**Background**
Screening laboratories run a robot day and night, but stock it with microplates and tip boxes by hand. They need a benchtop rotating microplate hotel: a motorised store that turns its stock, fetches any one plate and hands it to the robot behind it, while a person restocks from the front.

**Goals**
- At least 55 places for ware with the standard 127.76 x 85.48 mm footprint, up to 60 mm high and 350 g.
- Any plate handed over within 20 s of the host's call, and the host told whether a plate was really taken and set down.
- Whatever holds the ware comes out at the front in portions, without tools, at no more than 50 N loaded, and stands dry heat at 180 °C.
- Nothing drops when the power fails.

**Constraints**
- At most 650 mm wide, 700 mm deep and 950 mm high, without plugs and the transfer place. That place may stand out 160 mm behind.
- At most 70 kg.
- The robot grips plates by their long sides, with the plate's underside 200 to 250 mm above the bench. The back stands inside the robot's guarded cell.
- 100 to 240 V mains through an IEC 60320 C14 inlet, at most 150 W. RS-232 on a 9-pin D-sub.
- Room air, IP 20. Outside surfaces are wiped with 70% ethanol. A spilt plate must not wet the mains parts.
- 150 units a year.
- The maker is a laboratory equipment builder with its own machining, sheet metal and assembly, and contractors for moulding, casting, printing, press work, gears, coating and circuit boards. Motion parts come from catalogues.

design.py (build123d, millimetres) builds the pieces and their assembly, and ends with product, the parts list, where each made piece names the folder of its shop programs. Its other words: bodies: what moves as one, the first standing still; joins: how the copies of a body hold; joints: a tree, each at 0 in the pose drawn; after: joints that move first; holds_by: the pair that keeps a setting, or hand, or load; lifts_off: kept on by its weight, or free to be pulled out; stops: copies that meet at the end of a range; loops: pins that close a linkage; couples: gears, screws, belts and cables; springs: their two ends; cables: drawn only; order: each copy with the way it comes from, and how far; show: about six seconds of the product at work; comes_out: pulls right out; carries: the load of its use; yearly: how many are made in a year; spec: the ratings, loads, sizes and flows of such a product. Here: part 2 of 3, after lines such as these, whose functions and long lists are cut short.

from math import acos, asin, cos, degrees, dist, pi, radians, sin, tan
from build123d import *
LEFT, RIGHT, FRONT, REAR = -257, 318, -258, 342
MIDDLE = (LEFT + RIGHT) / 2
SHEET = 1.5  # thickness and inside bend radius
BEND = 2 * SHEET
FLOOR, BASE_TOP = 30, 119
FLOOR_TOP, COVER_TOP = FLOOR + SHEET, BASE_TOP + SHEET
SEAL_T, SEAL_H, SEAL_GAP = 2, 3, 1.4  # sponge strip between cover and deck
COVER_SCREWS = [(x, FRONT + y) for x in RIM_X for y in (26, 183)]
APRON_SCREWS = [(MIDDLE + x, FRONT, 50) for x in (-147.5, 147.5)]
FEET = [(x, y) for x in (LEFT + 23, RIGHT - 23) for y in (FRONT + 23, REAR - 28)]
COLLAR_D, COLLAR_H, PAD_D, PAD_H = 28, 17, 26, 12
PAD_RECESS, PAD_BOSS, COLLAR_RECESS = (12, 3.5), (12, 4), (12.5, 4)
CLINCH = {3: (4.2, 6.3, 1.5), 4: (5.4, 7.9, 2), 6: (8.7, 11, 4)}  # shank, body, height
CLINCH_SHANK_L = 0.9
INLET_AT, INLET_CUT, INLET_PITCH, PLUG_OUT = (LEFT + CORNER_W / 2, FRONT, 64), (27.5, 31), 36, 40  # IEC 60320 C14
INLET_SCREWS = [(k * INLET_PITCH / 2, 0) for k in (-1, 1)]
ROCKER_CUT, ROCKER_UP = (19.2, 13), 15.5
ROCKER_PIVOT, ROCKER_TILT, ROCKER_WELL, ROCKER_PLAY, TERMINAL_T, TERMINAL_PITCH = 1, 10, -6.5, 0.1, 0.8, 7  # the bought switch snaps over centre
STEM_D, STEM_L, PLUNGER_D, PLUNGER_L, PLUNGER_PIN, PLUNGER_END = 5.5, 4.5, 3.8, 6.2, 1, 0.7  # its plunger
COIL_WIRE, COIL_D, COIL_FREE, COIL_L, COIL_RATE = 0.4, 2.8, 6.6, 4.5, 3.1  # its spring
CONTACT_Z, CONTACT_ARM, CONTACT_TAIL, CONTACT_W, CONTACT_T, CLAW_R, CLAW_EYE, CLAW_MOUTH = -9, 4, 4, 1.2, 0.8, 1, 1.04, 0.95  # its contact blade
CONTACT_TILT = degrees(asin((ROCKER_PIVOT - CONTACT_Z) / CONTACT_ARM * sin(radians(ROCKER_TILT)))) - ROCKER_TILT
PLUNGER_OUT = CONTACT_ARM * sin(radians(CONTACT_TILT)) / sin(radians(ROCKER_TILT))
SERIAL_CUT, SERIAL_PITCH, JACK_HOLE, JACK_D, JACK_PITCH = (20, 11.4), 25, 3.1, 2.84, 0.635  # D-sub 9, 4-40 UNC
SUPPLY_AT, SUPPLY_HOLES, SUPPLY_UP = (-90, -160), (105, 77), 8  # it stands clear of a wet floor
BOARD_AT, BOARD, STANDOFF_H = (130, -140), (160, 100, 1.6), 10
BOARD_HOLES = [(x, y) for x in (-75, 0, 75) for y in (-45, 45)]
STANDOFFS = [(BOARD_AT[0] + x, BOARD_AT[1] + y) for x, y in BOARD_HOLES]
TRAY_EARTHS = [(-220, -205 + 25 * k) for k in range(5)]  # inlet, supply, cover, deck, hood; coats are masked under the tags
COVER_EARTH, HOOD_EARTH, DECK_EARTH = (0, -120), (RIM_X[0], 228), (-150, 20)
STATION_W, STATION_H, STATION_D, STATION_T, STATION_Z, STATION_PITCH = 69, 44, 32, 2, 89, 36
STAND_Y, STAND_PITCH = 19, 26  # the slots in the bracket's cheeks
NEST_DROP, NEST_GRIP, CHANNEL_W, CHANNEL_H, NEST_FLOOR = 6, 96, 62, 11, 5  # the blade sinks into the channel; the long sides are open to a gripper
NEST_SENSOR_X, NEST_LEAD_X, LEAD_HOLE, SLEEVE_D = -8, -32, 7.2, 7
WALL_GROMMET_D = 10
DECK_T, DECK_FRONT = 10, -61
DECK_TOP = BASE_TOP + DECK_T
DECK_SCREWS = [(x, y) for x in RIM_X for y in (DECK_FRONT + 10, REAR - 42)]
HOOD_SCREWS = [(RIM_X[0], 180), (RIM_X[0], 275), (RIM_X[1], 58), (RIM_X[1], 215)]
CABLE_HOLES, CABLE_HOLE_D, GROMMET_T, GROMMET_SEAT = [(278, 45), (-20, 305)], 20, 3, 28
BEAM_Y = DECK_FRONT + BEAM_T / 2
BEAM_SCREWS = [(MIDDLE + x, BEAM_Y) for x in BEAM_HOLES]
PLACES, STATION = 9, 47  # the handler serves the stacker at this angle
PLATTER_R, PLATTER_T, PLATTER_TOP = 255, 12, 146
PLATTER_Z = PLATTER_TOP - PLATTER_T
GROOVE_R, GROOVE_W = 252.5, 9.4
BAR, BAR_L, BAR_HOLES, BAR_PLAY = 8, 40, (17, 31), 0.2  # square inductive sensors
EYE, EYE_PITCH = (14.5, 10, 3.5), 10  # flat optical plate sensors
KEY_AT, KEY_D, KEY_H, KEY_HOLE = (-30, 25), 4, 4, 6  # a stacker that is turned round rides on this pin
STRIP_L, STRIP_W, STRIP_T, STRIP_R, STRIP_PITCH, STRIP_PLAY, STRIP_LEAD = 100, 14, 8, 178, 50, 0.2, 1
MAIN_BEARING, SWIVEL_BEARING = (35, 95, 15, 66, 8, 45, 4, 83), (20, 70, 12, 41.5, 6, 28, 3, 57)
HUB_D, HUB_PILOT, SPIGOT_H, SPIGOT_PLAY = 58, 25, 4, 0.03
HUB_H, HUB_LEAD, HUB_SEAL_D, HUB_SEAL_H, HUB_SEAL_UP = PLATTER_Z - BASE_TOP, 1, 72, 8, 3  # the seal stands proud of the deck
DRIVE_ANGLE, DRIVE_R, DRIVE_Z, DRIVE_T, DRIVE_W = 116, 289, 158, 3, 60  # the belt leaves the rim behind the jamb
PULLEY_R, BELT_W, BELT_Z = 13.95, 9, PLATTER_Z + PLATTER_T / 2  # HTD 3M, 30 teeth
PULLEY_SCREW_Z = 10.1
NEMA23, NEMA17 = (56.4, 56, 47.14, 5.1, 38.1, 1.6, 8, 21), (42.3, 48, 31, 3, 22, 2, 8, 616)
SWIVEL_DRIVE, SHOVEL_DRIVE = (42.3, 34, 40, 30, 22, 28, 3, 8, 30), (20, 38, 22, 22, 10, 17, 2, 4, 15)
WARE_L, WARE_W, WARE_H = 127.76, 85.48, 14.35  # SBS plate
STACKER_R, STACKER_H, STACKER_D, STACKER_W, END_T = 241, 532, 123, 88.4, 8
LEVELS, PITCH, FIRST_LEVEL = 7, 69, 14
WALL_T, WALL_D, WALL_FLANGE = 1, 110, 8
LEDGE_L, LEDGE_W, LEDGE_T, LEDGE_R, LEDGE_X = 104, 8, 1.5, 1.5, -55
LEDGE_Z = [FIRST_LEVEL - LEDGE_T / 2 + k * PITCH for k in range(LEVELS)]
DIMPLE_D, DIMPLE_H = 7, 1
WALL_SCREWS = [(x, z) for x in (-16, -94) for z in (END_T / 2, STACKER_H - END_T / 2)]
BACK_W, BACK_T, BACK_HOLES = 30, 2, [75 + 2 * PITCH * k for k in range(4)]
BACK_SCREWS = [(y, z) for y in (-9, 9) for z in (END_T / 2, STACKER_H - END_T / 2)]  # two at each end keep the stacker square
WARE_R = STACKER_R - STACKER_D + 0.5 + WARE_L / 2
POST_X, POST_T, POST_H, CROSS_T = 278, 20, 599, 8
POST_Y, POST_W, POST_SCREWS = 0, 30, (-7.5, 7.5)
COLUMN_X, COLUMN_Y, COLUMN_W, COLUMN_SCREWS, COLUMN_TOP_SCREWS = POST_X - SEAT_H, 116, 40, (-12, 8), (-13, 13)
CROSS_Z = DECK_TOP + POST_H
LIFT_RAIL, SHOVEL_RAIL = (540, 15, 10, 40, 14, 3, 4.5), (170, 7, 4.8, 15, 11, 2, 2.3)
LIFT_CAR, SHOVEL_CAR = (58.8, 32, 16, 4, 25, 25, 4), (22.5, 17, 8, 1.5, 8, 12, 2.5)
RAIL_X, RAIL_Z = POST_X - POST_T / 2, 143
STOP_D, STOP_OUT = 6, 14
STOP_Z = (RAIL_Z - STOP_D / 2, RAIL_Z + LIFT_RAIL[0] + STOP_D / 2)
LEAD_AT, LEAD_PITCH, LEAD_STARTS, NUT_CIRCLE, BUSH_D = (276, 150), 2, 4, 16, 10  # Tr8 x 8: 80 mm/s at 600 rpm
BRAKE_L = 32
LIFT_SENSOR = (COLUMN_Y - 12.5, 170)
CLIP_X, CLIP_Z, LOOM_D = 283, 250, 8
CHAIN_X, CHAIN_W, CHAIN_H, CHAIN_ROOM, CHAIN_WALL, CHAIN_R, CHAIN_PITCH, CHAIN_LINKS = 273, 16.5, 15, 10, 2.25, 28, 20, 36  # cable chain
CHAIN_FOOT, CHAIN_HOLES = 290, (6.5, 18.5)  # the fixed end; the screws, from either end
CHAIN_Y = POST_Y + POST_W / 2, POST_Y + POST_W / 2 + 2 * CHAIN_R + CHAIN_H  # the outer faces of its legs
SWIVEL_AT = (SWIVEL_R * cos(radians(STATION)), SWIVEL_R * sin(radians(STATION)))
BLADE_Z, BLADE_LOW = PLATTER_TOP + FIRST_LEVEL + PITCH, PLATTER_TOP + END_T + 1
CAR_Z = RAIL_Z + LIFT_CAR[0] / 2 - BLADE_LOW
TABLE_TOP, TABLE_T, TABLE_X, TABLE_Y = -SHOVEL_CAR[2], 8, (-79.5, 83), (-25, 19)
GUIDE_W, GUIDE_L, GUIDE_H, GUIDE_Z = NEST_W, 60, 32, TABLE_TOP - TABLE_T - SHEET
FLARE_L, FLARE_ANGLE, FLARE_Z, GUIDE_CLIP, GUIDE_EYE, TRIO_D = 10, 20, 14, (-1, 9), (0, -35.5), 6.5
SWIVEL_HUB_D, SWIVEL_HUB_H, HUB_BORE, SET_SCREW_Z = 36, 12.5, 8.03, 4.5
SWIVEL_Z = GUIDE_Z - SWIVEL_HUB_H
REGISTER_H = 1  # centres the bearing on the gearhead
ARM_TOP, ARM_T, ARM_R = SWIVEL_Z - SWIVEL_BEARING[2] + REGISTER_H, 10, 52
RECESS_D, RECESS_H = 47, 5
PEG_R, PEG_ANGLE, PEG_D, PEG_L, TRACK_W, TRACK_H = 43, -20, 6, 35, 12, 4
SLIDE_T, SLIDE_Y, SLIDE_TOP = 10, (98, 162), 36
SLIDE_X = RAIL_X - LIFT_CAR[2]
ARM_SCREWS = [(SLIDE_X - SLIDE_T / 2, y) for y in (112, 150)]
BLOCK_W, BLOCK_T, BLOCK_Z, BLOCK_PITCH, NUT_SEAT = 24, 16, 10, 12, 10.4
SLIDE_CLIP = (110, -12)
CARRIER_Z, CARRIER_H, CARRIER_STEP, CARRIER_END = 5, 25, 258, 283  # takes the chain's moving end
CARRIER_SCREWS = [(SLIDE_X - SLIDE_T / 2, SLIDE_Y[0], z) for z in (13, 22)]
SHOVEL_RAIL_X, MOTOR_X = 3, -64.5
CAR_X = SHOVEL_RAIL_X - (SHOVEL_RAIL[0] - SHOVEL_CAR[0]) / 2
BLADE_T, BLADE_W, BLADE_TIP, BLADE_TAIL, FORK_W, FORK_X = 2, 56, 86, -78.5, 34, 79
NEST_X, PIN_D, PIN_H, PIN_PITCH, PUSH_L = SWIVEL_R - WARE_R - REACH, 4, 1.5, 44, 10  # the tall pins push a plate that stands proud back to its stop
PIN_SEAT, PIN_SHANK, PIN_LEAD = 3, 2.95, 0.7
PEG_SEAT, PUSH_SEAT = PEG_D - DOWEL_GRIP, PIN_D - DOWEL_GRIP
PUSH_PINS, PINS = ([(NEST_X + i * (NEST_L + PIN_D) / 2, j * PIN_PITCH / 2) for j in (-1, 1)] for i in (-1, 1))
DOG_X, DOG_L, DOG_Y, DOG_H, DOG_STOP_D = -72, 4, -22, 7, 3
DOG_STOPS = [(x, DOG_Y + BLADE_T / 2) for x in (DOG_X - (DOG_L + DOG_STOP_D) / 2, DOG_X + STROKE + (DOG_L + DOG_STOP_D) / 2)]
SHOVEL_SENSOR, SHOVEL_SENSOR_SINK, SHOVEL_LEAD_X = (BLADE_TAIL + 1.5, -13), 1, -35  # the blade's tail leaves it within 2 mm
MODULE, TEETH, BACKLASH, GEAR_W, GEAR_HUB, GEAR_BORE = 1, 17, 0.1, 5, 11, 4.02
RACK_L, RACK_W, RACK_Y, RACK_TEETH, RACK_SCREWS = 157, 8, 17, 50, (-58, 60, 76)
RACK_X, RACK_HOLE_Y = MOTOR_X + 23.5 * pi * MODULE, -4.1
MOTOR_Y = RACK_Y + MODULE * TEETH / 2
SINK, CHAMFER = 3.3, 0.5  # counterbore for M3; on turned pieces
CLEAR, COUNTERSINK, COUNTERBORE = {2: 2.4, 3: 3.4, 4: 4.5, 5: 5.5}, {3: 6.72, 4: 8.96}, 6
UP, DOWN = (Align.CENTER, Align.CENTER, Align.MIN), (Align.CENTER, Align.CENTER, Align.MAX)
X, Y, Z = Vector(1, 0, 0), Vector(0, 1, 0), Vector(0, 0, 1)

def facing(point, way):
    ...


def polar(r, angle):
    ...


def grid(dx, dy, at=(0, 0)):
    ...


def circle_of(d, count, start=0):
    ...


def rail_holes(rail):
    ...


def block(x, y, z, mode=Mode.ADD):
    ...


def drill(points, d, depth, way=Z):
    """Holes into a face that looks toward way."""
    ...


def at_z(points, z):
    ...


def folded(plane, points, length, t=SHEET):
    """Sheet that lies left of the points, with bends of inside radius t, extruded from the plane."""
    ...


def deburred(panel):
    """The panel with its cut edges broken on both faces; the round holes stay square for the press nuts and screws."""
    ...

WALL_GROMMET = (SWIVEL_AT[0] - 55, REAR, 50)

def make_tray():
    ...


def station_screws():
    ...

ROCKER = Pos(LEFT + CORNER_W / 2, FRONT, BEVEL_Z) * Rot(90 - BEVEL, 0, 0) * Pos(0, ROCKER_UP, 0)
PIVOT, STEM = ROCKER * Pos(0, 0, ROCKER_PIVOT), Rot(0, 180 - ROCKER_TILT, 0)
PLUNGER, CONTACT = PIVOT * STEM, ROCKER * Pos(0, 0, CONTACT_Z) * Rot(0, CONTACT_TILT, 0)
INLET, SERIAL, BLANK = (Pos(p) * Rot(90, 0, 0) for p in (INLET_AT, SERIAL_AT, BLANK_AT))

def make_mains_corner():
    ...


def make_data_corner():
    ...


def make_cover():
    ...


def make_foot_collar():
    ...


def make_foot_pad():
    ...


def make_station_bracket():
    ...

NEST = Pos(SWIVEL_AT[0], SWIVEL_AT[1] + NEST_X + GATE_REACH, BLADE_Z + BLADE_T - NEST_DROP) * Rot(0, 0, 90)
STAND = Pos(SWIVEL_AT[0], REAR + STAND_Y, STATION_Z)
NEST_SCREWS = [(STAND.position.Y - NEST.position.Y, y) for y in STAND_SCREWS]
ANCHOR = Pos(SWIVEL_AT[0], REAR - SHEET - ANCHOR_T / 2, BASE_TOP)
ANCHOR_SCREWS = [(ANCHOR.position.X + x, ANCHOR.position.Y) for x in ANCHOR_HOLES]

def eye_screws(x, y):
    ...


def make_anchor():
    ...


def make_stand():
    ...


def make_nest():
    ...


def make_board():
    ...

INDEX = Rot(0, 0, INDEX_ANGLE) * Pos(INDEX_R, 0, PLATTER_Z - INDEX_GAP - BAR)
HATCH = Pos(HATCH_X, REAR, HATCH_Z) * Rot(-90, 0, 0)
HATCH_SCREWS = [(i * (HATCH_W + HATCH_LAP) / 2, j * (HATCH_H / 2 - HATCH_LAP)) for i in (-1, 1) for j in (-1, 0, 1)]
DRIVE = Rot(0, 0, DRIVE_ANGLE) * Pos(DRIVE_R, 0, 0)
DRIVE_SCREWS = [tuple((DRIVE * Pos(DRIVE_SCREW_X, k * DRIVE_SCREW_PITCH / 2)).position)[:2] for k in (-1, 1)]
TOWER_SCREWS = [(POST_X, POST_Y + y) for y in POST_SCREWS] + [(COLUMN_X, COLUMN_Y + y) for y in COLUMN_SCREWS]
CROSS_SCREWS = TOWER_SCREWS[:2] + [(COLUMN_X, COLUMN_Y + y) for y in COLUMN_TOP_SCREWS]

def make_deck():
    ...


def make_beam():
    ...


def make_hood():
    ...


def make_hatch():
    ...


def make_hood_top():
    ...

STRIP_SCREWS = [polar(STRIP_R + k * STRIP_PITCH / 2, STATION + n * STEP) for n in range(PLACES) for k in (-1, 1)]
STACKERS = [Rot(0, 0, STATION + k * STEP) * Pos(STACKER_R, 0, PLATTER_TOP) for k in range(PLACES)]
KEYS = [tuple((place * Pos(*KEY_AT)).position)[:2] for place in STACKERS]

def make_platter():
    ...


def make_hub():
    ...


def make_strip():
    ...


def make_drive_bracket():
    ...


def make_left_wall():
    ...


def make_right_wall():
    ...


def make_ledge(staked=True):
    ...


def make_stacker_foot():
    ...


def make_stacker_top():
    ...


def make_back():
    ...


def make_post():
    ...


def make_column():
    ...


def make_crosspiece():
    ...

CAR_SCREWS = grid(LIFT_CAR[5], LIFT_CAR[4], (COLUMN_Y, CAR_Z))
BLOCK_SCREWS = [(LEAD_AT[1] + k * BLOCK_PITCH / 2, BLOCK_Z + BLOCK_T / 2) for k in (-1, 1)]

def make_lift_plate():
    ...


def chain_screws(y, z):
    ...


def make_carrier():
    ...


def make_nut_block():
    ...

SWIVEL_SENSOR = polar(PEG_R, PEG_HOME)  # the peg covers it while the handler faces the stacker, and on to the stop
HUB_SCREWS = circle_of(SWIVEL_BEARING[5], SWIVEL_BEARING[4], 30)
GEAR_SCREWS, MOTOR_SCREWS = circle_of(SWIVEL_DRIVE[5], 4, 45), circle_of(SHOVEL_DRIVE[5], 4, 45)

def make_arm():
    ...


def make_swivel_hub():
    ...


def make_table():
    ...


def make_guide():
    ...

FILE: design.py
def make_shovel():
    w, fork, lobe, edge = BLADE_W / 2, FORK_W / 2, SHOVEL_DRIVE[2] / 2, DOG_Y + 2 * BLADE_T + 1
    with BuildPart() as shovel:
        with BuildSketch() as plan:
            Polygon((BLADE_TAIL, edge), (MOTOR_X + 8, edge), (MOTOR_X + 8, -w), (BLADE_TIP, -w), (BLADE_TIP, -fork), (FORK_X, -fork), (FORK_X, fork), (BLADE_TIP, fork), (BLADE_TIP, w),
                    (MOTOR_X + lobe, w), (MOTOR_X + lobe, MOTOR_Y + lobe), (MOTOR_X - 9, MOTOR_Y + lobe), (BLADE_TAIL, MOTOR_Y - 2), align=None)
            fillet(plan.vertices(), 2)
            for points, d in (([(MOTOR_X, MOTOR_Y)], SHOVEL_DRIVE[4] + 0.2), ([(MOTOR_X + x, MOTOR_Y + y) for x, y in MOTOR_SCREWS] + grid(*SHOVEL_CAR[4:6], (CAR_X, 0)), CLEAR[2]), (PUSH_PINS, PUSH_SEAT)):  # the last are reamed
                with Locations(*points):
                    Circle(d / 2, mode=Mode.SUBTRACT)
        extrude(amount=BLADE_T, dir=Z)
        add(folded(Plane.YZ.offset(DOG_X - DOG_L / 2), [(edge + 2, BLADE_T), (DOG_Y, BLADE_T), (DOG_Y, -DOG_H)], DOG_L, BLADE_T))
        with Locations(*[facing(p, -Z) for p in at_z(PINS, 0)]):
            CounterSinkHole(PIN_SEAT / 2, PIN_D / 2, counter_sink_angle=90)
    return shovel.part


def make_shovel_pin(staked=True):
    sunk = (PIN_D - PIN_SEAT) / 2
    shank = (BLADE_T * PIN_SEAT ** 2 + sunk * (PIN_D ** 2 + PIN_D * PIN_SEAT - 2 * PIN_SEAT ** 2) / 3) / PIN_SHANK ** 2
    with BuildPart() as pin:
        Cylinder(PIN_D / 2, PIN_H, align=UP)
        chamfer(pin.edges().group_by(Axis.Z)[-1], PIN_LEAD)
        if staked:
            Cylinder(PIN_SEAT / 2, BLADE_T, align=DOWN)
            with Locations((0, 0, -BLADE_T)):
                Cone(PIN_D / 2, PIN_SEAT / 2, sunk, align=UP)
        else:
            Cylinder(PIN_SHANK / 2, shank, align=DOWN)
    return pin.part


def make_pinion():
    r = MODULE * TEETH / 2
    base, root, tip = r * cos(radians(20)), r - 1.25 * MODULE, r + MODULE

    def flank(radius, side):
        pressure = acos(min(1, base / radius))
        return polar(radius, side * degrees((pi * MODULE - 2 * BACKLASH) / (4 * r) + tan(radians(20)) - radians(20) - tan(pressure) + pressure))

    with BuildSketch() as tooth:
        with BuildLine():
            for side in (-1, 1):
                Line(flank(root - 0.5, side), flank(base, side))
                ThreePointArc(flank(base, side), flank(r, side), flank(tip, side))
            ThreePointArc(flank(tip, -1), (tip, 0), flank(tip, 1))
            Line(flank(root - 0.5, -1), flank(root - 0.5, 1))
        make_face()
    with BuildPart() as pinion:
        with BuildSketch():
            Circle(root)
            with PolarLocations(0, TEETH):
                add(tooth.sketch)
        extrude(amount=GEAR_W, dir=Z)
        Cylinder(GEAR_HUB / 2, GEAR_W, align=DOWN)
        chamfer(pinion.edges().group_by(Axis.Z)[0], CHAMFER / 2)
        Hole(GEAR_BORE / 2)
        drill([(0, GEAR_HUB / 2, -GEAR_W / 2)], 3, GEAR_HUB / 2, Y)  # tapped M3
    return pinion.part


def make_rack():
    gap, slope = pi * MODULE / 4 + BACKLASH / 2, tan(radians(20)) * MODULE
    with BuildPart() as rack:
        with BuildSketch():
            with Locations((0, MODULE)):
                Rectangle(RACK_L, RACK_W, align=(Align.CENTER, Align.MAX))
            with GridLocations(pi * MODULE, 1, RACK_TEETH, 1):
                Polygon((1.25 * slope - gap, -1.25 * MODULE), (gap - 1.25 * slope, -1.25 * MODULE), (gap + slope, MODULE), (-gap - slope, MODULE), align=None, mode=Mode.SUBTRACT)
        extrude(amount=GEAR_W)
        drill([(x - RACK_X, RACK_HOLE_Y, GEAR_W) for x in RACK_SCREWS], 2, GEAR_W)  # tapped M2
    return rack.part


# Bought parts

def make_screw(standard, d, length):
    key = {2: 1.5, 3: 2.5, 4: 3, 5: 4}[d] if standard == 4762 else d / 2 if standard == 4026 else {3: 2, 4: 2.5, 5: 3, 6: 4}[d]
    top = {4762: d, 7380: 0.55 * d}.get(standard, 0)
    with BuildPart() as screw:
        Cylinder(d / 2, length, align=DOWN)
        if standard == 4762:
            Cylinder({2: 3.8, 3: 5.5, 4: 7, 5: 8.5}[d] / 2, d, align=UP)
        if standard == 10642:
            Cone(d / 2, 1.12 * d, 0.62 * d, align=DOWN)
        if standard == 7380:
            with BuildSketch(Plane.XZ):
                with BuildLine():
                    Polyline((0.4 * d, top), (0, top), (0, 0), (0.95 * d, 0), (0.95 * d, 0.08 * d))
                    RadiusArc((0.4 * d, top), (0.95 * d, 0.08 * d), 1.1 * d)
                make_face()
            revolve(axis=Axis.Z)
        with BuildSketch(Plane.XY.offset(top)):
            RegularPolygon(key / 2, 6, major_radius=False)
        extrude(amount=-0.4 * d, mode=Mode.SUBTRACT)
    return screw.part


def make_ring(outside, bore, height):
    with BuildPart() as ring:
        Cylinder(outside / 2, height, align=UP)
        if bore:
            drill([(0, 0, height)], bore, height)
    return ring.part


def make_nut(d, flats, height, insert=0):
    with BuildPart() as nut:
        with BuildSketch():
            RegularPolygon(flats / 2, 6, major_radius=False)
        extrude(amount=height)
        Cylinder(flats / 2 - 0.4, height + insert, align=UP)
        Hole(d / 2)
    return nut.part


def make_spring_pin(d, length, taper):
    with BuildPart() as pin:
        Cylinder(d / 2, length, align=DOWN)
        chamfer(pin.edges().filter_by(GeomType.CIRCLE), taper, 0.1 * d)
        Hole(0.3 * d)
        block((-0.06 * d, 0.06 * d), (-d, 0), (-length, 0), Mode.SUBTRACT)
    return pin.part


def make_bush():
    with BuildPart() as bush:
        Cylinder(7, 2, align=UP)
        Cylinder(BUSH_D / 2, 4, align=DOWN)
        Hole(3)
    return bush.part


def make_grommet(hole, panel):
    with BuildPart() as grommet:
        with Locations((0, 0, 1), (0, 0, -panel - 1)):
            Cylinder(hole / 2 + 2.5, 2)
        fillet(grommet.edges().filter_by(GeomType.CIRCLE), 0.8)
        Cylinder(hole / 2, panel, align=DOWN)
        Hole(hole / 2 - 2.5)
    return grommet.part


def make_deck_seal():
    with BuildPart() as seal:
        block((LEFT + BEND, RIGHT - BEND), (DECK_FRONT - SEAL_T, DECK_FRONT), (BASE_TOP, BASE_TOP + SEAL_H))
    return seal.part


def make_hub_seal():
    r, lip, h = HUB_SEAL_D / 2, HUB_D / 2, HUB_SEAL_H
    with BuildPart() as seal:
        with BuildSketch(Plane.XZ):
            Polygon((r, 0), (r, h), (lip + 1.5, h), (lip - 0.2, 3), (lip + 1, 2), (lip + 2.5, h - 1.5), (r - 1.5, h - 1.5), (r - 1.5, 0), align=None)
        revolve(axis=Axis.Z)
    return seal.part


def make_dowel(d, length):
    with BuildPart() as dowel:
        Cylinder(d / 2, length, align=UP)
        chamfer(dowel.edges().filter_by(GeomType.CIRCLE), d / 10)
    return dowel.part


def make_bar_sensor():
    with BuildPart() as sensor:  # it looks up, over its origin
        block((-BAR / 2, BAR_L - BAR / 2), (-BAR / 2, BAR / 2), (0, BAR))
        with Locations(*[(x, 0, BAR) for x in BAR_HOLES]):
            CounterSinkHole(CLEAR[3] / 2, COUNTERSINK[3] / 2, counter_sink_angle=90)
    return sensor.part


def make_plate_sensor():
    with BuildPart() as sensor:
        Box(*EYE, align=UP)
        drill(at_z(eye_screws(0, 0), EYE[2]), 2.2, EYE[2])
        drill([(0, y, EYE[2]) for y in (-2, 2)], 2.5, 0.3)  # lenses
    return sensor.part


CHAIN_ENDS = CHAIN_FOOT, BLADE_Z + CARRIER_Z
ARCH_Y, ARCH_Z = sum(CHAIN_Y) / 2, (CHAIN_LINKS * CHAIN_PITCH - pi * CHAIN_R + sum(CHAIN_ENDS)) / 2


def make_chain_bracket():
    with BuildPart() as bracket:
        block((-CHAIN_W / 2, CHAIN_W / 2), (0, CHAIN_H), (0, CARRIER_H))
        with Locations(facing((0, CHAIN_H / 2, CARRIER_H), X)):
            Cylinder(CHAIN_H / 2 - 0.5, CHAIN_W)  # the first link snaps on here
        block((-CHAIN_ROOM / 2, CHAIN_ROOM / 2), (CHAIN_WALL, CHAIN_H), (0, 2 * CARRIER_H), Mode.SUBTRACT)
        drill([(0, CHAIN_WALL, z) for z in CHAIN_HOLES], 3.2, CHAIN_WALL, Y)
    return bracket.part


def make_clinch_nut(d):
    shank, body, height = CLINCH[d]
    with BuildPart() as nut:
        Cylinder(body / 2, height, align=UP)
        Cylinder(shank / 2, CLINCH_SHANK_L, align=DOWN)
        Hole(d / 2)
    return nut.part


def make_bearing_ring(sizes, outer):
    bore, outside, width, rollers, count, inner_circle, m, outer_circle = sizes
    with BuildPart() as ring:
        with BuildSketch(Plane.XZ):
            r, edge = rollers / 2 + (0.05 if outer else -0.05), (outside if outer else bore) / 2
            Polygon((edge, 0), (r, 0), (r, width / 2 - 3), (r + 3, width / 2), (r, width / 2 + 3), (r, width), (edge, width), align=None)
        revolve(axis=Axis.Z)
        drill(at_z(circle_of(outer_circle if outer else inner_circle, count), width), CLEAR[m] if outer else m, width)
        if outer:
            drill(at_z(circle_of(outer_circle, count), width), 1.5 * m + 2, 1.1 * m)
    return ring.part


def make_stepper(sizes, brake=0):
    side, length, pitch, hole, boss, boss_h, shaft, _ = sizes
    with BuildPart() as motor:
        Box(side, side, length, align=DOWN)
        chamfer(motor.edges().filter_by(Axis.Z), side / 14)
        Cylinder(boss / 2, boss_h, align=UP)
        Cylinder(side / 2 - 1, length + brake, align=DOWN)
        drill([(0, 0, boss_h)], shaft + 0.2, boss_h + 4)
        drill(at_z(grid(pitch, pitch), 0), hole, 5 if hole > 3 else 2 * hole - 1.5)
        if hole > 3:
            with Locations(*at_z(grid(side, side), -5)):
                Box(side - pitch + 9.6, side - pitch + 9.6, length, align=DOWN, mode=Mode.SUBTRACT)
    return motor.part


def make_gear_motor(sizes):
    side, length, head, head_l, pilot, circle, m, shaft, _ = sizes
    with BuildPart() as motor:
        with Locations((0, 0, -head_l)):
            Box(side, side, length, align=DOWN)
        chamfer(motor.edges().filter_by(Axis.Z), side / 14)
        Cylinder(head / 2, head_l, align=DOWN)
        Cylinder(pilot / 2, 2, align=UP)
        drill([(0, 0, 2)], shaft + 0.2, 6)
        drill(at_z(circle_of(circle, 4, 45), 0), m, 2 * m)
    return motor.part


def make_shaft(d, length, flat=0, journal=0):
    with BuildPart() as shaft:
        with Locations((0, 0, -3.8)):
            Cylinder(d / 2, length - journal + 3.8, align=UP)
        if flat:
            block((d / 2 - 0.5, d), (-d, d), (length - flat, length), Mode.SUBTRACT)
        if journal:
            Cylinder(2.98, length, align=UP)
    return shaft.part


def make_lead_nut():
    with BuildPart() as nut:
        Cylinder(11, 3.5, align=DOWN)
        Cylinder(5.1, 11.5, align=UP)
        Hole(4)
        drill(at_z(circle_of(NUT_CIRCLE, 4, 45), 0), 3.5, 3.5)
    return nut.part


def rail_bar(rail, length, play=0):
    width, height = rail[1:3]
    with BuildPart() as bar:
        Box(length, width + 2 * play, height + play, align=UP)
        with Locations((0, -width / 2, 0.65 * height), (0, width / 2, 0.65 * height)):
            Box(length, 0.16 * width - 2 * play, 0.25 * height - 2 * play, mode=Mode.SUBTRACT)
    return bar.part


def make_rail(rail):
    with BuildPart() as part:
        add(rail_bar(rail, rail[0]))
        with Locations(*[(x, 0, rail[2]) for x in rail_holes(rail)]):
            CounterBoreHole(CLEAR[rail[5]] / 2, rail[5] + 0.05, rail[6])
    return part.part


def make_carriage(rail, car):
    length, width, top, under, along, across, deep = car
    with BuildPart() as carriage:
        block((-length / 2, length / 2), (-width / 2, width / 2), (under, top))
        add(rail_bar(rail, length, 0.03), mode=Mode.SUBTRACT)
        drill(at_z(grid(along, across), top), rail[5], deep)
    return carriage.part


def make_pulley():
    with BuildPart() as pulley:  # teeth left out
        Cylinder(PULLEY_R, 10.3)
        with Locations((0, 0, -5.75), (0, 0, 5.75)):
            Cylinder(16, 1.2)
        Cylinder(10, 13.85, align=UP)
        Hole(NEMA23[6] / 2)
        for out in (X, Y):
            drill([10 * out + PULLEY_SCREW_Z * Z], 4, 10, out)
    return pulley.part


def make_belt():
    with BuildPart() as belt:  # its teeth grip the platter's plain groove; teeth left out
        with BuildSketch():
            for big, small, mode in ((GROOVE_R + 2.3, PULLEY_R + 1.2, Mode.ADD), (GROOVE_R, PULLEY_R, Mode.SUBTRACT)):
                a = degrees(acos((big - small) / DRIVE_R))
                (x, y), (u, v) = polar(big, a), polar(small, a)
                with BuildLine():
                    ThreePointArc((x, y), (-big, 0), (x, -y))
                    Line((x, -y), (DRIVE_R + u, -v))
                    ThreePointArc((DRIVE_R + u, -v), (DRIVE_R + small, 0), (DRIVE_R + u, v))
                    Line((DRIVE_R + u, v), (x, y))
                make_face(mode=mode)
        extrude(amount=BELT_W / 2, both=True)
    return belt.part


def clip_axis(d):
    return -8 - d / 2, 0, d / 2 + 1.2


def make_cable_clip(d):
    with BuildPart() as clip:
        block((clip_axis(d)[0], 5), (-5, 5), (0, 2.4))
        with Locations(facing(clip_axis(d), Y)):
            Cylinder(d / 2 + 1.2, 10)
            Cylinder(d / 2, 10, mode=Mode.SUBTRACT)
        Hole(2.2)
    return clip.part


def make_cable_tie(side):
    with BuildPart() as tie:
        with BuildSketch():
            for grow, mode in ((1, Mode.ADD), (0, Mode.SUBTRACT)):
                RectangleRounded(side + 2 * grow, side + 2 * grow, 2 + grow, mode=mode)
            for r, mode in ((2.5, Mode.ADD), (1.5, Mode.SUBTRACT)):
                with Locations((0, -side / 2 - 1.5)):
                    Circle(r, mode=mode)
            RectangleRounded(side, side, 2, mode=Mode.SUBTRACT)
        extrude(amount=1.25, both=True)
    return tie.part


def make_supply():
    with BuildPart() as supply:
        block((-47.5, 64.5), (-48.5, 48.5), (0, 30))
        block((-64.5, 0), (-48.5, 48.5), (0, 4))
        block((-62.5, 0), (-34, 34), (0, 17))
        with Locations((-56, 0, 17)):
            with GridLocations(1, 9.5, 1, 7):
                Cylinder(3.3, 2.5, align=UP)
        drill(at_z(grid(*SUPPLY_HOLES), 0), 3, 3, -Z)
    return supply.part


def make_earth_tag():
    with BuildPart() as tag:
        add(make_ring(8, 4.3, 0.8))
        block((3, 9), (-2, 2), (0, 0.8))
        block((7, 17), (-2, 2), (0, 4))
    return tag.part


def c13_face(play):
    w, h = 12.3 - play, 8.3 - play
    return [(-w, 5 - h), (w, 5 - h), (w, h), (w - 5, 5 + h), (5 - w, 5 + h), (-w, h)]


INLET_PINS = [(-7, 3), (7, 3), (0, 7)]


def make_inlet():
    with BuildPart() as inlet:
        with BuildSketch() as flange:
            Polygon((-22, -5), (-15, -17), (15, -17), (22, -5), (22, 5), (15, 17), (-15, 17), (-22, 5), align=None)
            fillet(flange.vertices(), 3)
        extrude(amount=3)
        with BuildSketch():
            RectangleRounded(INLET_CUT[0] - 0.4, INLET_CUT[1] - 0.4, 2.3)
        extrude(amount=-24)
        with BuildSketch(Plane.XY.offset(3)):
            Polygon(*c13_face(0), align=None)
        extrude(amount=-16.5, mode=Mode.SUBTRACT)
        with Locations(*at_z(INLET_PINS, -15)):
            Box(2, 4, 33)
        with BuildSketch(Plane.XY.offset(3)):
            with Locations((0, -10.2)):  # fuse drawer
                Rectangle(24, 8)
                Rectangle(23, 7, mode=Mode.SUBTRACT)
        extrude(amount=-1.5, mode=Mode.SUBTRACT)
        with Locations(*at_z(INLET_SCREWS, 3)):
            CounterSinkHole(CLEAR[3] / 2, COUNTERSINK[3] / 2, counter_sink_angle=90)
    return inlet.part


def make_mains_plug():
    with BuildPart() as plug:
        block((-16, 18), (-5, 16), (3.5, PLUG_OUT))
        fillet(plug.edges(), 3)
        with Locations(facing((17, 5.5, PLUG_OUT - 10), X)):
            Cone(6.5, 4.5, 26, align=UP)
        with BuildSketch(Plane.XY.offset(4)):
            Polygon(*c13_face(0.2), align=None)
        extrude(amount=-17.5)
        with Locations(*at_z(INLET_PINS, -13.5)):
            Box(2, 4.4, 16, align=UP, mode=Mode.SUBTRACT)
        drill([(1, 16, 18)], 5, 2, Y)
    return plug.part


def make_rocker_housing():
    end, r = ROCKER_CUT[0] / 2, TERMINAL_T / 2
    live, rest = (-arm * sin(radians(CONTACT_TILT)) - CONTACT_W / 2 for arm in (TERMINAL_PITCH, CONTACT_TAIL))
    with BuildPart() as housing:  # its three terminals are one with it, and the lamp is left out
        Box(21, 15, 2, align=UP)
        fillet(housing.edges().filter_by(Axis.Z), 1)
        Box(ROCKER_CUT[0] - 0.3, ROCKER_CUT[1] - 0.3, 12.5, align=DOWN)
        with BuildSketch(Plane.XZ):
            Polygon((end - 0.2, -SHEET), (end - 0.2, -8), (end + 0.5, -SHEET - 0.5), (end + 0.5, -SHEET), align=None)
            mirror(about=Plane.YZ)
        extrude(amount=3, both=True)
        block((-8.45, 8.45), (-5.65, 5.65), (ROCKER_WELL, 2), Mode.SUBTRACT)
        with BuildSketch(Plane.XZ):
            with Locations((0, CONTACT_Z)):  # the blade tips on the middle terminal, from its rest onto the live one
                tip, tail = -TERMINAL_PITCH - 1, CONTACT_TAIL + 1
                Polygon((tip, live), (-r, live), (-r, 0), (r, 0), (r, rest), (tail, rest), (tail, CONTACT_ARM), (tip, CONTACT_ARM), align=None)
                Circle(r, mode=Mode.SUBTRACT)
        extrude(amount=(CONTACT_T + ROCKER_PLAY) / 2, both=True, mode=Mode.SUBTRACT)
        drill([(0, 6.1, ROCKER_PIVOT)], 1.3, 12.2, Y)
        with Locations(*[(k * TERMINAL_PITCH, 0, -12.5) for k in (-1, 0, 1)]):
            Box(TERMINAL_T, 4.8, 7.5, align=DOWN)
    return housing.part


def make_rocker():
    with BuildPart() as rocker:
        with BuildSketch(Plane.XZ):
            Circle(8.3)
            Polygon((0, 1.3), (-8.3, 1.3), (-8.3, -2), (8.3, -2), (8.3, 4.3), align=None, mode=Mode.INTERSECT)
        extrude(amount=5.5, both=True)
        Cylinder(0.6, 12.1, rotation=(90, 0, 0))
        with Locations(STEM):  # holds the spring and guides the plunger
            Cylinder(STEM_D / 2, STEM_L, align=UP)
            Cylinder((PLUNGER_D + ROCKER_PLAY) / 2, STEM_L, align=UP, mode=Mode.SUBTRACT)
    return rocker.part


def make_plunger():
    with BuildPart() as plunger:  # a cap over the spring, with a pin across its forked end
        with Locations((0, 0, PLUNGER_OUT + PLUNGER_END)):
            Cylinder(PLUNGER_D / 2, PLUNGER_L, align=DOWN)
        drill([(0, 0, 0)], COIL_D + 2 * ROCKER_PLAY, COIL_L, -Z)
        with Locations((0, 0, PLUNGER_OUT)):
            Box(2 * PLUNGER_D, CONTACT_T + ROCKER_PLAY, 2 * (CLAW_R + ROCKER_PLAY), mode=Mode.SUBTRACT)
            Cylinder(PLUNGER_PIN / 2, 2 * CONTACT_T, rotation=(90, 0, 0))
    return plunger.part


def make_contact_blade():
    r = TERMINAL_T / 2
    with BuildPart() as blade:  # it stands on edge: a notch sits on the middle terminal, a claw clips over the plunger's pin
        with BuildSketch(Plane.XZ):
            SlotCenterPoint(((CONTACT_TAIL - TERMINAL_PITCH) / 2, 0), (CONTACT_TAIL, 0), CONTACT_W)
            SlotCenterPoint((0, (CLAW_R + CONTACT_ARM) / 2), (0, CONTACT_ARM), 2 * CLAW_R)
            Polygon((-3 * CLAW_R, 0), (3 * CLAW_R, 0), (0, 3 * CLAW_R), align=None)
            Circle(r, mode=Mode.SUBTRACT)
            Polygon(polar(r, 30), polar(r, 150), (-3 * r, -3 * r), (3 * r, -3 * r), align=None, mode=Mode.SUBTRACT)
            with Locations((0, CONTACT_ARM)):
                Circle(CLAW_EYE / 2, mode=Mode.SUBTRACT)
                Rectangle(CLAW_MOUTH, CLAW_R, align=(Align.CENTER, Align.MIN), mode=Mode.SUBTRACT)
        extrude(amount=CONTACT_T / 2, both=True)
    return blade.part


def d_shell(grow):
    with BuildSketch() as shell:
        Trapezoid(17.5 + 2 * grow, 8 + 2 * grow, 80, rotation=180)
        fillet(shell.vertices(), 2 + grow)
    return shell.sketch


SERIAL_SCREWS = [(k * SERIAL_PITCH / 2, 0) for k in (-1, 1)]


def make_serial_socket():
    with BuildPart() as socket:
        block((-15.5, 15.5), (-6.25, 6.25), (-SHEET - 3, -SHEET))
        block((-9, 9), (-5, 5), (-SHEET - 10, -SHEET))
        with BuildSketch(Plane.XY.offset(-SHEET)):
            add(d_shell(-0.3))
        extrude(amount=SHEET + 4.5)
        drill(at_z(SERIAL_SCREWS, -SHEET), JACK_D, 3)
    return socket.part


def make_jack_screw():
    with BuildPart() as jack:
        add(make_nut(JACK_D, 5, 5))
        Cylinder(JACK_D / 2, 5, align=DOWN)
        Cylinder(2, 0.5, align=UP)
    return jack.part


def make_serial_plug():
    with BuildPart() as plug:
        with BuildSketch(Plane.XZ) as hood:
            Polygon((-16, 5), (16, 5), (16, 16), (9, 18), (9, 34), (6, 42), (-6, 42), (-9, 34), (-9, 18), (-16, 16), align=None)
            fillet(hood.vertices(), 1)
        extrude(amount=7.5, both=True)
        with BuildSketch():
            add(d_shell(0.2))
            add(d_shell(-0.3), mode=Mode.SUBTRACT)
        extrude(amount=5.5)
        with Locations((0, 0, 42)):
            Cone(5, 3.5, 14, align=UP)
        with Locations(*at_z(SERIAL_SCREWS, 1)):
            Cylinder(JACK_D / 2, 20, align=UP)  # locking screws
        with Locations(*at_z(SERIAL_SCREWS, 19)):
            Cylinder(2.75, 3, align=UP)
    return plug.part


def make_blank():
    with BuildPart() as blank:
        with BuildSketch():
            RectangleRounded(34, 16, 1.5)
        extrude(amount=0.8)
    return blank.part


def make_microplate():
    with BuildPart() as plate:
        for inset, height in ((0, 2.41), (2, WARE_H)):
            with BuildSketch():
                RectangleRounded(WARE_L - 2 * inset, WARE_W - 2 * inset, 3.18)
            extrude(amount=height)
        Box(WARE_L - 7, WARE_W - 7, 1.5, align=UP, mode=Mode.SUBTRACT)
        with Locations((0, 0, WARE_H)):
            with GridLocations(9, 9, 12, 8):
                Cylinder(3.4, 10.9, align=DOWN, mode=Mode.SUBTRACT)
    return plate.part


LIFT = Pos(0, 0, BLADE_Z)
ARM = Pos(*SWIVEL_AT, BLADE_Z + ARM_TOP)
HANDLER = Pos(*SWIVEL_AT, BLADE_Z) * Rot(0, 0, STATION + 180)
RAIL = Location(Plane((RAIL_X, COLUMN_Y, 0), x_dir=Z, z_dir=-X))
NUT = Pos(*LEAD_AT, BLADE_Z + BLOCK_Z)
MOTOR = HANDLER * Pos(MOTOR_X, MOTOR_Y, BLADE_T) * Rot(180, 0, 0)
PINION = HANDLER * Location((MOTOR_X, MOTOR_Y, TABLE_TOP + 0.5), -90)
TIE = MOTOR * Pos(0, 0, 3 - SHOVEL_DRIVE[1] - SHOVEL_DRIVE[3])
LOOM_CLIPS = [Location(Plane((CLIP_X, CHAIN_Y[0], CLIP_Z), x_dir=X, z_dir=Y)), LIFT * Location(Plane((SLIDE_X - SLIDE_T, *SLIDE_CLIP), x_dir=-Z, z_dir=-X))]
TABLE_CLIP = HANDLER * Location(Plane((GUIDE_CLIP[0], GUIDE_W / 2 + SHEET, GUIDE_Z + GUIDE_CLIP[1]), x_dir=-X, z_dir=Y))
EARTHS = [Pos(*at, FLOOR_TOP) for at in TRAY_EARTHS] + [Pos(*HOOD_EARTH, DECK_TOP + SHEET)] + [Pos(*at, BASE_TOP) * Rot(0, 180, 0) for at in (COVER_EARTH, DECK_EARTH)]

BOARD_PLACE = Pos(*BOARD_AT, FLOOR + STANDOFF_H)
STORED = STACKERS[1] * Pos(WARE_R - STACKER_R, 0, FIRST_LEVEL + 2 * PITCH)
SENSOR_L, SENSOR_PITCH, SENSOR_GAP = 30, 0.5, 0.5  # M5 x 0.5
BARS = [INDEX, HANDLER * Pos(*SHOVEL_SENSOR, TABLE_TOP - SHOVEL_SENSOR_SINK)]
EYES = [HANDLER * Pos(*GUIDE_EYE, GUIDE_Z + SHEET), NEST * Pos(NEST_SENSOR_X, 0, -CHANNEL_H)]
# the steel that each home sensor sees, and how far from it the lock nut seats
TARGETS = [(facing((RAIL_X - LIFT_CAR[3], *LIFT_SENSOR), -X), COLUMN_X + POST_T / 2 - RAIL_X + LIFT_CAR[3]), (ARM * Pos(*SWIVEL_SENSOR, 1 - TRACK_H), ARM_T + 1 - TRACK_H)]
SENSORS = [place * Pos(0, 0, -SENSOR_GAP - SENSOR_L) for place, _ in TARGETS]
# the screws of carousel, drives, lift and handler go in with thread lock
SCREWS = {"Cover screw": (7380, 4, 8), "Deck screw": (10642, 4, 16), "Hood screw": (4762, 4, 10), "Station screw": (4762, 4, 12), "Inlet screw": (10642, 3, 6), "Supply screw": (7380, 3, 12),
          "Board screw": (7380, 3, 6), "Foot screw": (7380, 6, 35), "Bearing screw": (4762, 4, 20), "Platter screw": (10642, 4, 35), "Strip screw": (10642, 3, 16), "Stacker screw": (7380, 3, 6),
          "Drive screw": (4762, 5, 12), "Drive motor screw": (4762, 5, 16), "Pulley screw": (4026, 4, 5), "Tower screw": (4762, 5, 20), "Cross screw": (7380, 5, 20), "Lift motor screw": (4762, 3, 14),
          "Lift rail screw": (4762, 3, 12), "Lift plate screw": (4762, 3, 10), "Block screw": (4762, 4, 20), "Lead nut screw": (4762, 3, 10), "Arm screw": (4762, 5, 20), "Gear motor screw": (4762, 3, 10),
          "Swivel bearing screw": (4762, 3, 16), "Table screw": (4762, 3, 25), "Hub screw": (4026, 4, 12), "Shovel rail screw": (4762, 2, 6), "Rack screw": (4762, 2, 12), "Shovel screw": (4762, 2, 4),
          "Shovel motor screw": (4762, 2, 5), "Pinion screw": (4026, 3, 4), "Clip screw": (7380, 4, 10),
          "Hatch screw": (7380, 4, 8), "Stand screw": (4762, 5, 12), "Nest screw": (7380, 4, 12), "Chain screw": (7380, 3, 8), "Sensor screw": (10642, 3, 16), "Plate sensor screw": (4762, 2, 8)}


def spread(piece, points, way=Z, frame=Location()):
    return [frame * facing(p, way) * piece for p in points]


if __name__ == "__main__":
    screw = {name: make_screw(*size) for name, size in SCREWS.items()}
    left_wall, right_wall, ledge, foot, top, back, strip = make_left_wall(), make_right_wall(), make_ledge(), make_stacker_foot(), make_stacker_top(), make_back(), make_strip()
    clinch, sensor, sensor_nut, clip, microplate = make_clinch_nut(4), make_ring(5, 0, SENSOR_L), make_nut(5, 8, 2.5), make_cable_clip(LOOM_D), make_microplate()
    washer, lock_nut, stud, tag = make_ring(9, 4.3, 0.8), make_nut(4, 7, 3.2, 1.8), make_ring(4, 0, 12), make_earth_tag()
    ledges = [Pos(LEDGE_X, 0, z) * Rot(0, 0, turn) * Pos(0, STACKER_W / 2 - DIMPLE_H, 0) for z in LEDGE_Z for turn in (0, 180)]
    stacker_screws = [facing((x, side * (STACKER_W / 2 + WALL_T), z), Y * side) for side in (1, -1) for x, z in WALL_SCREWS]
    stacker_screws += [facing((-STACKER_D - BACK_T, y, z), -X) for y, z in BACK_SCREWS]
    cheeks = [STAND * facing((side * STATION_W / 2, 0, k * STAND_PITCH / 2), X * side) for side in (-1, 1) for k in (-1, 1)]
    assembly = Compound(children=[
        Location() * deburred(make_tray()),  # Tray-1
        Location() * make_mains_corner(),  # Mains corner-1
        Location() * make_data_corner(),  # Data corner-1
        Location() * deburred(make_cover()),  # Cover-1
        *spread(clinch, at_z(COVER_SCREWS + DECK_SCREWS, BASE_TOP - SHEET), -Z),  # Clinch nut
        *spread(clinch, [(x, y + BEND, z) for x, y, z in APRON_SCREWS], Y),  # Clinch nut
        *spread(clinch, at_z(HATCH_SCREWS, -SHEET), -Z, HATCH),  # Clinch nut
        *spread(screw["Cover screw"], at_z(COVER_SCREWS, COVER_TOP)),  # Cover screw
        *spread(screw["Cover screw"], APRON_SCREWS, -Y),  # Cover screw
        *spread(make_clinch_nut(6), at_z(FEET, FLOOR_TOP)),  # Foot nut
        *spread(screw["Foot screw"], at_z(FEET, PAD_RECESS[1]), -Z),  # Foot screw
        *spread(make_foot_collar(), at_z(FEET, FLOOR - COLLAR_H)),  # Foot collar
        *spread(make_foot_pad(), at_z(FEET, 0)),  # Foot pad
        Pos(SWIVEL_AT[0], REAR, STATION_Z) * make_station_bracket(),  # Station bracket-1
        *spread(washer, [(x, y + STATION_T, z) for x, y, z in station_screws()], Y),  # Station washer
        *spread(screw["Station screw"], [(x, y + STATION_T + 0.8, z) for x, y, z in station_screws()], Y),  # Station screw
        ANCHOR * make_anchor(),  # Station anchor-1
        STAND * make_stand(),  # Station stand-1
        *[place * make_ring(10, 5.3, 1) for place in cheeks],  # Stand washer
        *[place * Pos(0, 0, 1) * screw["Stand screw"] for place in cheeks],  # Stand screw
        NEST * make_nest(),  # Nest-1
        *spread(screw["Nest screw"], at_z(NEST_SCREWS, -CHANNEL_H), Z, NEST),  # Nest screw
        facing(WALL_GROMMET, Y) * make_grommet(WALL_GROMMET_D, SHEET),  # Wall grommet-1
        INLET * make_inlet(),  # Inlet-1
        *spread(screw["Inlet screw"], at_z(INLET_SCREWS, 3), Z, INLET),  # Inlet screw
        INLET * make_mains_plug(),  # Mains plug-1
        ROCKER * make_rocker_housing(),  # Mains switch-1
        PIVOT * make_rocker(),  # Rocker-1
        PLUNGER * make_ring(COIL_D, COIL_D - 2 * COIL_WIRE, COIL_L),  # Rocker spring-1
        PLUNGER * make_plunger(),  # Rocker plunger-1
        CONTACT * make_contact_blade(),  # Contact blade-1
        SERIAL * make_serial_socket(),  # Serial socket-1
        *spread(make_jack_screw(), SERIAL_SCREWS, Z, SERIAL),  # Jack screw
        SERIAL * make_serial_plug(),  # Serial plug-1
        BLANK * make_blank(),  # Blanking plate-1
        Pos(*SUPPLY_AT, FLOOR_TOP + SUPPLY_UP) * make_supply(),  # Power supply-1
        *spread(make_ring(6, 3.2, SUPPLY_UP), at_z(grid(*SUPPLY_HOLES, SUPPLY_AT), FLOOR_TOP)),  # Supply spacer
        *spread(make_ring(7, 3.2, 0.5), at_z(grid(*SUPPLY_HOLES, SUPPLY_AT), FLOOR), -Z),  # Supply washer
        *spread(screw["Supply screw"], at_z(grid(*SUPPLY_HOLES, SUPPLY_AT), FLOOR - 0.5), -Z),  # Supply screw
        *[place * Pos(0, 0, -SHEET) * stud for place in EARTHS[:-1]],  # Earth stud
        *[place * tag for place in EARTHS],  # Earth tag
        *[place * Pos(0, 0, 0.8) * lock_nut for place in EARTHS],  # Earth nut
        *spread(make_ring(4.2, 3, STANDOFF_H), at_z(STANDOFFS, FLOOR)),  # Standoff
        BOARD_PLACE * make_board(),  # Controller board-1
        *spread(screw["Board screw"], at_z(BOARD_HOLES, BOARD[2]), Z, BOARD_PLACE),  # Board screw
        Location() * make_deck(),  # Deck-1
        Pos(MIDDLE, BEAM_Y, BASE_TOP) * make_beam(),  # Deck beam-1
        *spread(screw["Deck screw"], at_z(DECK_SCREWS + BEAM_SCREWS + ANCHOR_SCREWS + [DECK_EARTH], DECK_TOP)),  # Deck screw
        Location() * make_deck_seal(),  # Deck seal-1
        *spread(make_grommet(CABLE_HOLE_D, GROMMET_T), at_z(CABLE_HOLES, BASE_TOP + GROMMET_T)),  # Grommet
        Location() * deburred(make_hood()),  # Hood-1
        Location() * deburred(make_hood_top()),  # Hood top-1
        HATCH * deburred(make_hatch()),  # Hatch-1
        *spread(screw["Hatch screw"], at_z(HATCH_SCREWS, SHEET), Z, HATCH),  # Hatch screw
        *spread(screw["Hood screw"], at_z(HOOD_SCREWS, DECK_TOP + SHEET)),  # Hood screw
        facing((0, 0, BASE_TOP), -Z) * make_bearing_ring(MAIN_BEARING, True),  # Main bearing outer ring-1
        facing((0, 0, BASE_TOP), -Z) * make_bearing_ring(MAIN_BEARING, False),  # Main bearing inner ring-1
        *spread(screw["Bearing screw"], at_z(circle_of(MAIN_BEARING[7], MAIN_BEARING[4]), BASE_TOP - MAIN_BEARING[2] + 4.4), -Z),  # Bearing screw
        Pos(0, 0, BASE_TOP) * make_hub(),  # Hub-1
        Pos(0, 0, DECK_TOP + HUB_SEAL_UP - HUB_SEAL_H) * make_hub_seal(),  # Hub seal-1
        Pos(0, 0, PLATTER_Z) * make_platter(),  # Platter-1
        *spread(screw["Platter screw"], at_z(circle_of(MAIN_BEARING[5], MAIN_BEARING[4]), PLATTER_TOP)),  # Platter screw
        *[place * Pos(STRIP_R - STACKER_R, 0, 0) * strip for place in STACKERS],  # Locating strip
        *spread(screw["Strip screw"], at_z(STRIP_SCREWS, PLATTER_TOP + STRIP_T)),  # Strip screw
        *spread(make_spring_pin(KEY_D, PLATTER_T + KEY_H, 0.8), at_z(KEYS, PLATTER_TOP + KEY_H)),  # Key pin
        DRIVE * make_drive_bracket(),  # Drive bracket-1
        *spread(make_ring(10, 5.3, 1), at_z(DRIVE_SCREWS, DECK_TOP + DRIVE_T)),  # Drive washer
        *spread(screw["Drive screw"], at_z(DRIVE_SCREWS, DECK_TOP + DRIVE_T + 1)),  # Drive screw
        DRIVE * Pos(0, 0, DRIVE_Z) * Rot(180, 0, 0) * make_stepper(NEMA23),  # Carousel motor-1
        DRIVE * Pos(0, 0, DRIVE_Z) * Rot(180, 0, 0) * make_shaft(*NEMA23[6:], flat=15),  # Carousel motor shaft-1
        *spread(screw["Drive motor screw"], at_z(grid(NEMA23[2], NEMA23[2]), DRIVE_Z + 5), Z, DRIVE),  # Drive motor screw
        *spread(make_nut(5, 8, 4.7, 1.5), at_z(grid(NEMA23[2], NEMA23[2]), DRIVE_Z - DRIVE_T), -Z, DRIVE),  # Drive motor nut
        DRIVE * Pos(0, 0, BELT_Z) * make_pulley(),  # Pulley-1
        *[DRIVE * facing(r * out + (BELT_Z + PULLEY_SCREW_Z) * Z, out) * screw["Pulley screw"] for r, out in ((8.5, X), (9, Y))],  # Pulley screw
        Location((0, 0, BELT_Z), DRIVE_ANGLE) * make_belt(),  # Belt-1
        *[place * foot for place in STACKERS],  # Stacker foot
        *[place * Pos(0, 0, STACKER_H - END_T) * top for place in STACKERS],  # Stacker top
        *[place * Pos(0, STACKER_W / 2, 0) * left_wall for place in STACKERS],  # Left wall
        *[place * Pos(0, -STACKER_W / 2, 0) * right_wall for place in STACKERS],  # Right wall
        *[place * Pos(-STACKER_D, 0, 0) * back for place in STACKERS],  # Stacker back
        *[place * spot * ledge for place in STACKERS for spot in ledges],  # Ledge
        *[place * spot * screw["Stacker screw"] for place in STACKERS for spot in stacker_screws],  # Stacker screw
        Pos(POST_X, POST_Y, DECK_TOP) * make_post(),  # Post-1
        Pos(COLUMN_X, COLUMN_Y, DECK_TOP) * make_column(),  # Column-1
        *spread(screw["Tower screw"], at_z(TOWER_SCREWS, BASE_TOP), -Z),  # Tower screw
        Pos(0, 0, CROSS_Z) * make_crosspiece(),  # Crosspiece-1
        *spread(screw["Cross screw"], at_z(CROSS_SCREWS, CROSS_Z + CROSS_T)),  # Cross screw
        facing((*LEAD_AT, CROSS_Z), -Z) * make_bush(),  # Bush-1
        RAIL * Pos(RAIL_Z + LIFT_RAIL[0] / 2, 0, 0) * make_rail(LIFT_RAIL),  # Lift rail-1
        RAIL * Pos(BLADE_Z + CAR_Z, 0, 0) * make_carriage(LIFT_RAIL, LIFT_CAR),  # Lift carriage-1
        *spread(screw["Lift rail screw"], [(RAIL_Z + LIFT_RAIL[0] / 2 + z, 0, LIFT_RAIL[2] - LIFT_RAIL[6]) for z in rail_holes(LIFT_RAIL)], Z, RAIL),  # Lift rail screw
        *spread(make_spring_pin(STOP_D, 30, 1.3), [(z, 0, STOP_OUT) for z in STOP_Z], Z, RAIL),  # Lift stop
        Pos(*LEAD_AT, BASE_TOP) * make_stepper(NEMA17, BRAKE_L),  # Lift motor-1
        Pos(*LEAD_AT, BASE_TOP) * make_shaft(*NEMA17[6:], journal=10),  # Lead screw-1
        NUT * make_lead_nut(),  # Lead nut-1
        *spread(screw["Lift motor screw"], at_z(grid(NEMA17[2], NEMA17[2], LEAD_AT), DECK_TOP)),  # Lift motor screw
        NUT * make_nut_block(),  # Nut block-1
        *spread(screw["Lead nut screw"], at_z(circle_of(NUT_CIRCLE, 4, 45), -3.5), -Z, NUT),  # Lead nut screw
        LIFT * make_lift_plate(),  # Lift plate-1
        *spread(screw["Lift plate screw"], [(SLIDE_X - SLIDE_T + SINK, *p) for p in CAR_SCREWS], -X, LIFT),  # Lift plate screw
        *spread(screw["Block screw"], [(SLIDE_X - SLIDE_T, *p) for p in BLOCK_SCREWS], -X, LIFT),  # Block screw
        LIFT * make_carrier(),  # Chain carrier-1
        *spread(make_clinch_nut(3), chain_screws(CHAIN_Y[1] + SHEET, CHAIN_ENDS[1]), Y),  # Carrier nut
        *[Location((CHAIN_X, y, z), turn) * make_chain_bracket() for y, z, turn in zip(CHAIN_Y, CHAIN_ENDS, (0, 180))],  # Chain bracket
        *spread(screw["Chain screw"], chain_screws(CHAIN_Y[0] + CHAIN_WALL, CHAIN_ENDS[0]), Y),  # Chain screw
        *spread(screw["Chain screw"], chain_screws(CHAIN_Y[1] - CHAIN_WALL, CHAIN_ENDS[1]), -Y),  # Chain screw
        *spread(screw["Chain screw"], [(x, y - SHEET, z) for x, y, z in CARRIER_SCREWS], -Y, LIFT),  # Chain screw
        *[place * clip for place in LOOM_CLIPS],  # Cable clip
        TABLE_CLIP * make_cable_clip(TRIO_D),  # Table clip-1
        *[place * Pos(0, 0, 2.4) * washer for place in LOOM_CLIPS + [TABLE_CLIP]],  # Clip washer
        *[place * Pos(0, 0, 3.2) * screw["Clip screw"] for place in LOOM_CLIPS],  # Clip screw
        TABLE_CLIP * facing((0, 0, -SHEET), -Z) * screw["Clip screw"],  # Clip screw-3
        TABLE_CLIP * Pos(0, 0, 3.2) * lock_nut,  # Clip nut-1
        ARM * make_arm(),  # Arm-1
        *spread(screw["Arm screw"], at_z(ARM_SCREWS, ARM_TOP - ARM_T), -Z, LIFT),  # Arm screw
        ARM * Pos(0, 0, -ARM_T) * make_gear_motor(SWIVEL_DRIVE),  # Swivel motor-1
        HANDLER * Pos(0, 0, ARM_TOP - ARM_T) * make_shaft(*SWIVEL_DRIVE[7:], flat=15),  # Swivel motor shaft-1
        *spread(screw["Gear motor screw"], at_z(GEAR_SCREWS, -RECESS_H), Z, ARM),  # Gear motor screw
        ARM * Pos(0, 0, -REGISTER_H) * make_bearing_ring(SWIVEL_BEARING, True),  # Swivel bearing outer ring-1
        HANDLER * Location((0, 0, ARM_TOP - REGISTER_H), 30) * make_bearing_ring(SWIVEL_BEARING, False),  # Swivel bearing inner ring-1
        *spread(screw["Swivel bearing screw"], at_z(circle_of(SWIVEL_BEARING[7], SWIVEL_BEARING[4]), SWIVEL_BEARING[2] - SINK - REGISTER_H), Z, ARM),  # Swivel bearing screw
        HANDLER * Pos(0, 0, SWIVEL_Z) * make_swivel_hub(),  # Swivel hub-1
        HANDLER * facing((15.5, 0, SWIVEL_Z + SET_SCREW_Z), X) * screw["Hub screw"],  # Hub screw-1
        HANDLER * Pos(0, 0, GUIDE_Z) * make_guide(),  # Plate guide-1
        HANDLER * Pos(0, 0, TABLE_TOP) * make_table(),  # Swivel table-1
        *spread(screw["Table screw"], at_z(HUB_SCREWS, TABLE_TOP - SINK), Z, HANDLER),  # Table screw
        HANDLER * Pos(*polar(PEG_R, PEG_ANGLE), ARM_TOP - TRACK_H + 1) * make_dowel(PEG_D, PEG_L),  # Swivel stop-1
        *spread(make_spring_pin(DOG_STOP_D, 12, 0.6), at_z(DOG_STOPS, TABLE_TOP + 5), Z, HANDLER),  # Shovel stop
        HANDLER * Pos(SHOVEL_RAIL_X, 0, TABLE_TOP) * make_rail(SHOVEL_RAIL),  # Shovel rail-1
        HANDLER * Pos(CAR_X, 0, TABLE_TOP) * make_carriage(SHOVEL_RAIL, SHOVEL_CAR),  # Shovel carriage-1
        *spread(screw["Shovel rail screw"], [(SHOVEL_RAIL_X + x, 0, TABLE_TOP + SHOVEL_RAIL[2] - SHOVEL_RAIL[6]) for x in rail_holes(SHOVEL_RAIL)], Z, HANDLER),  # Shovel rail screw
        HANDLER * Pos(RACK_X, RACK_Y, TABLE_TOP) * make_rack(),  # Rack-1
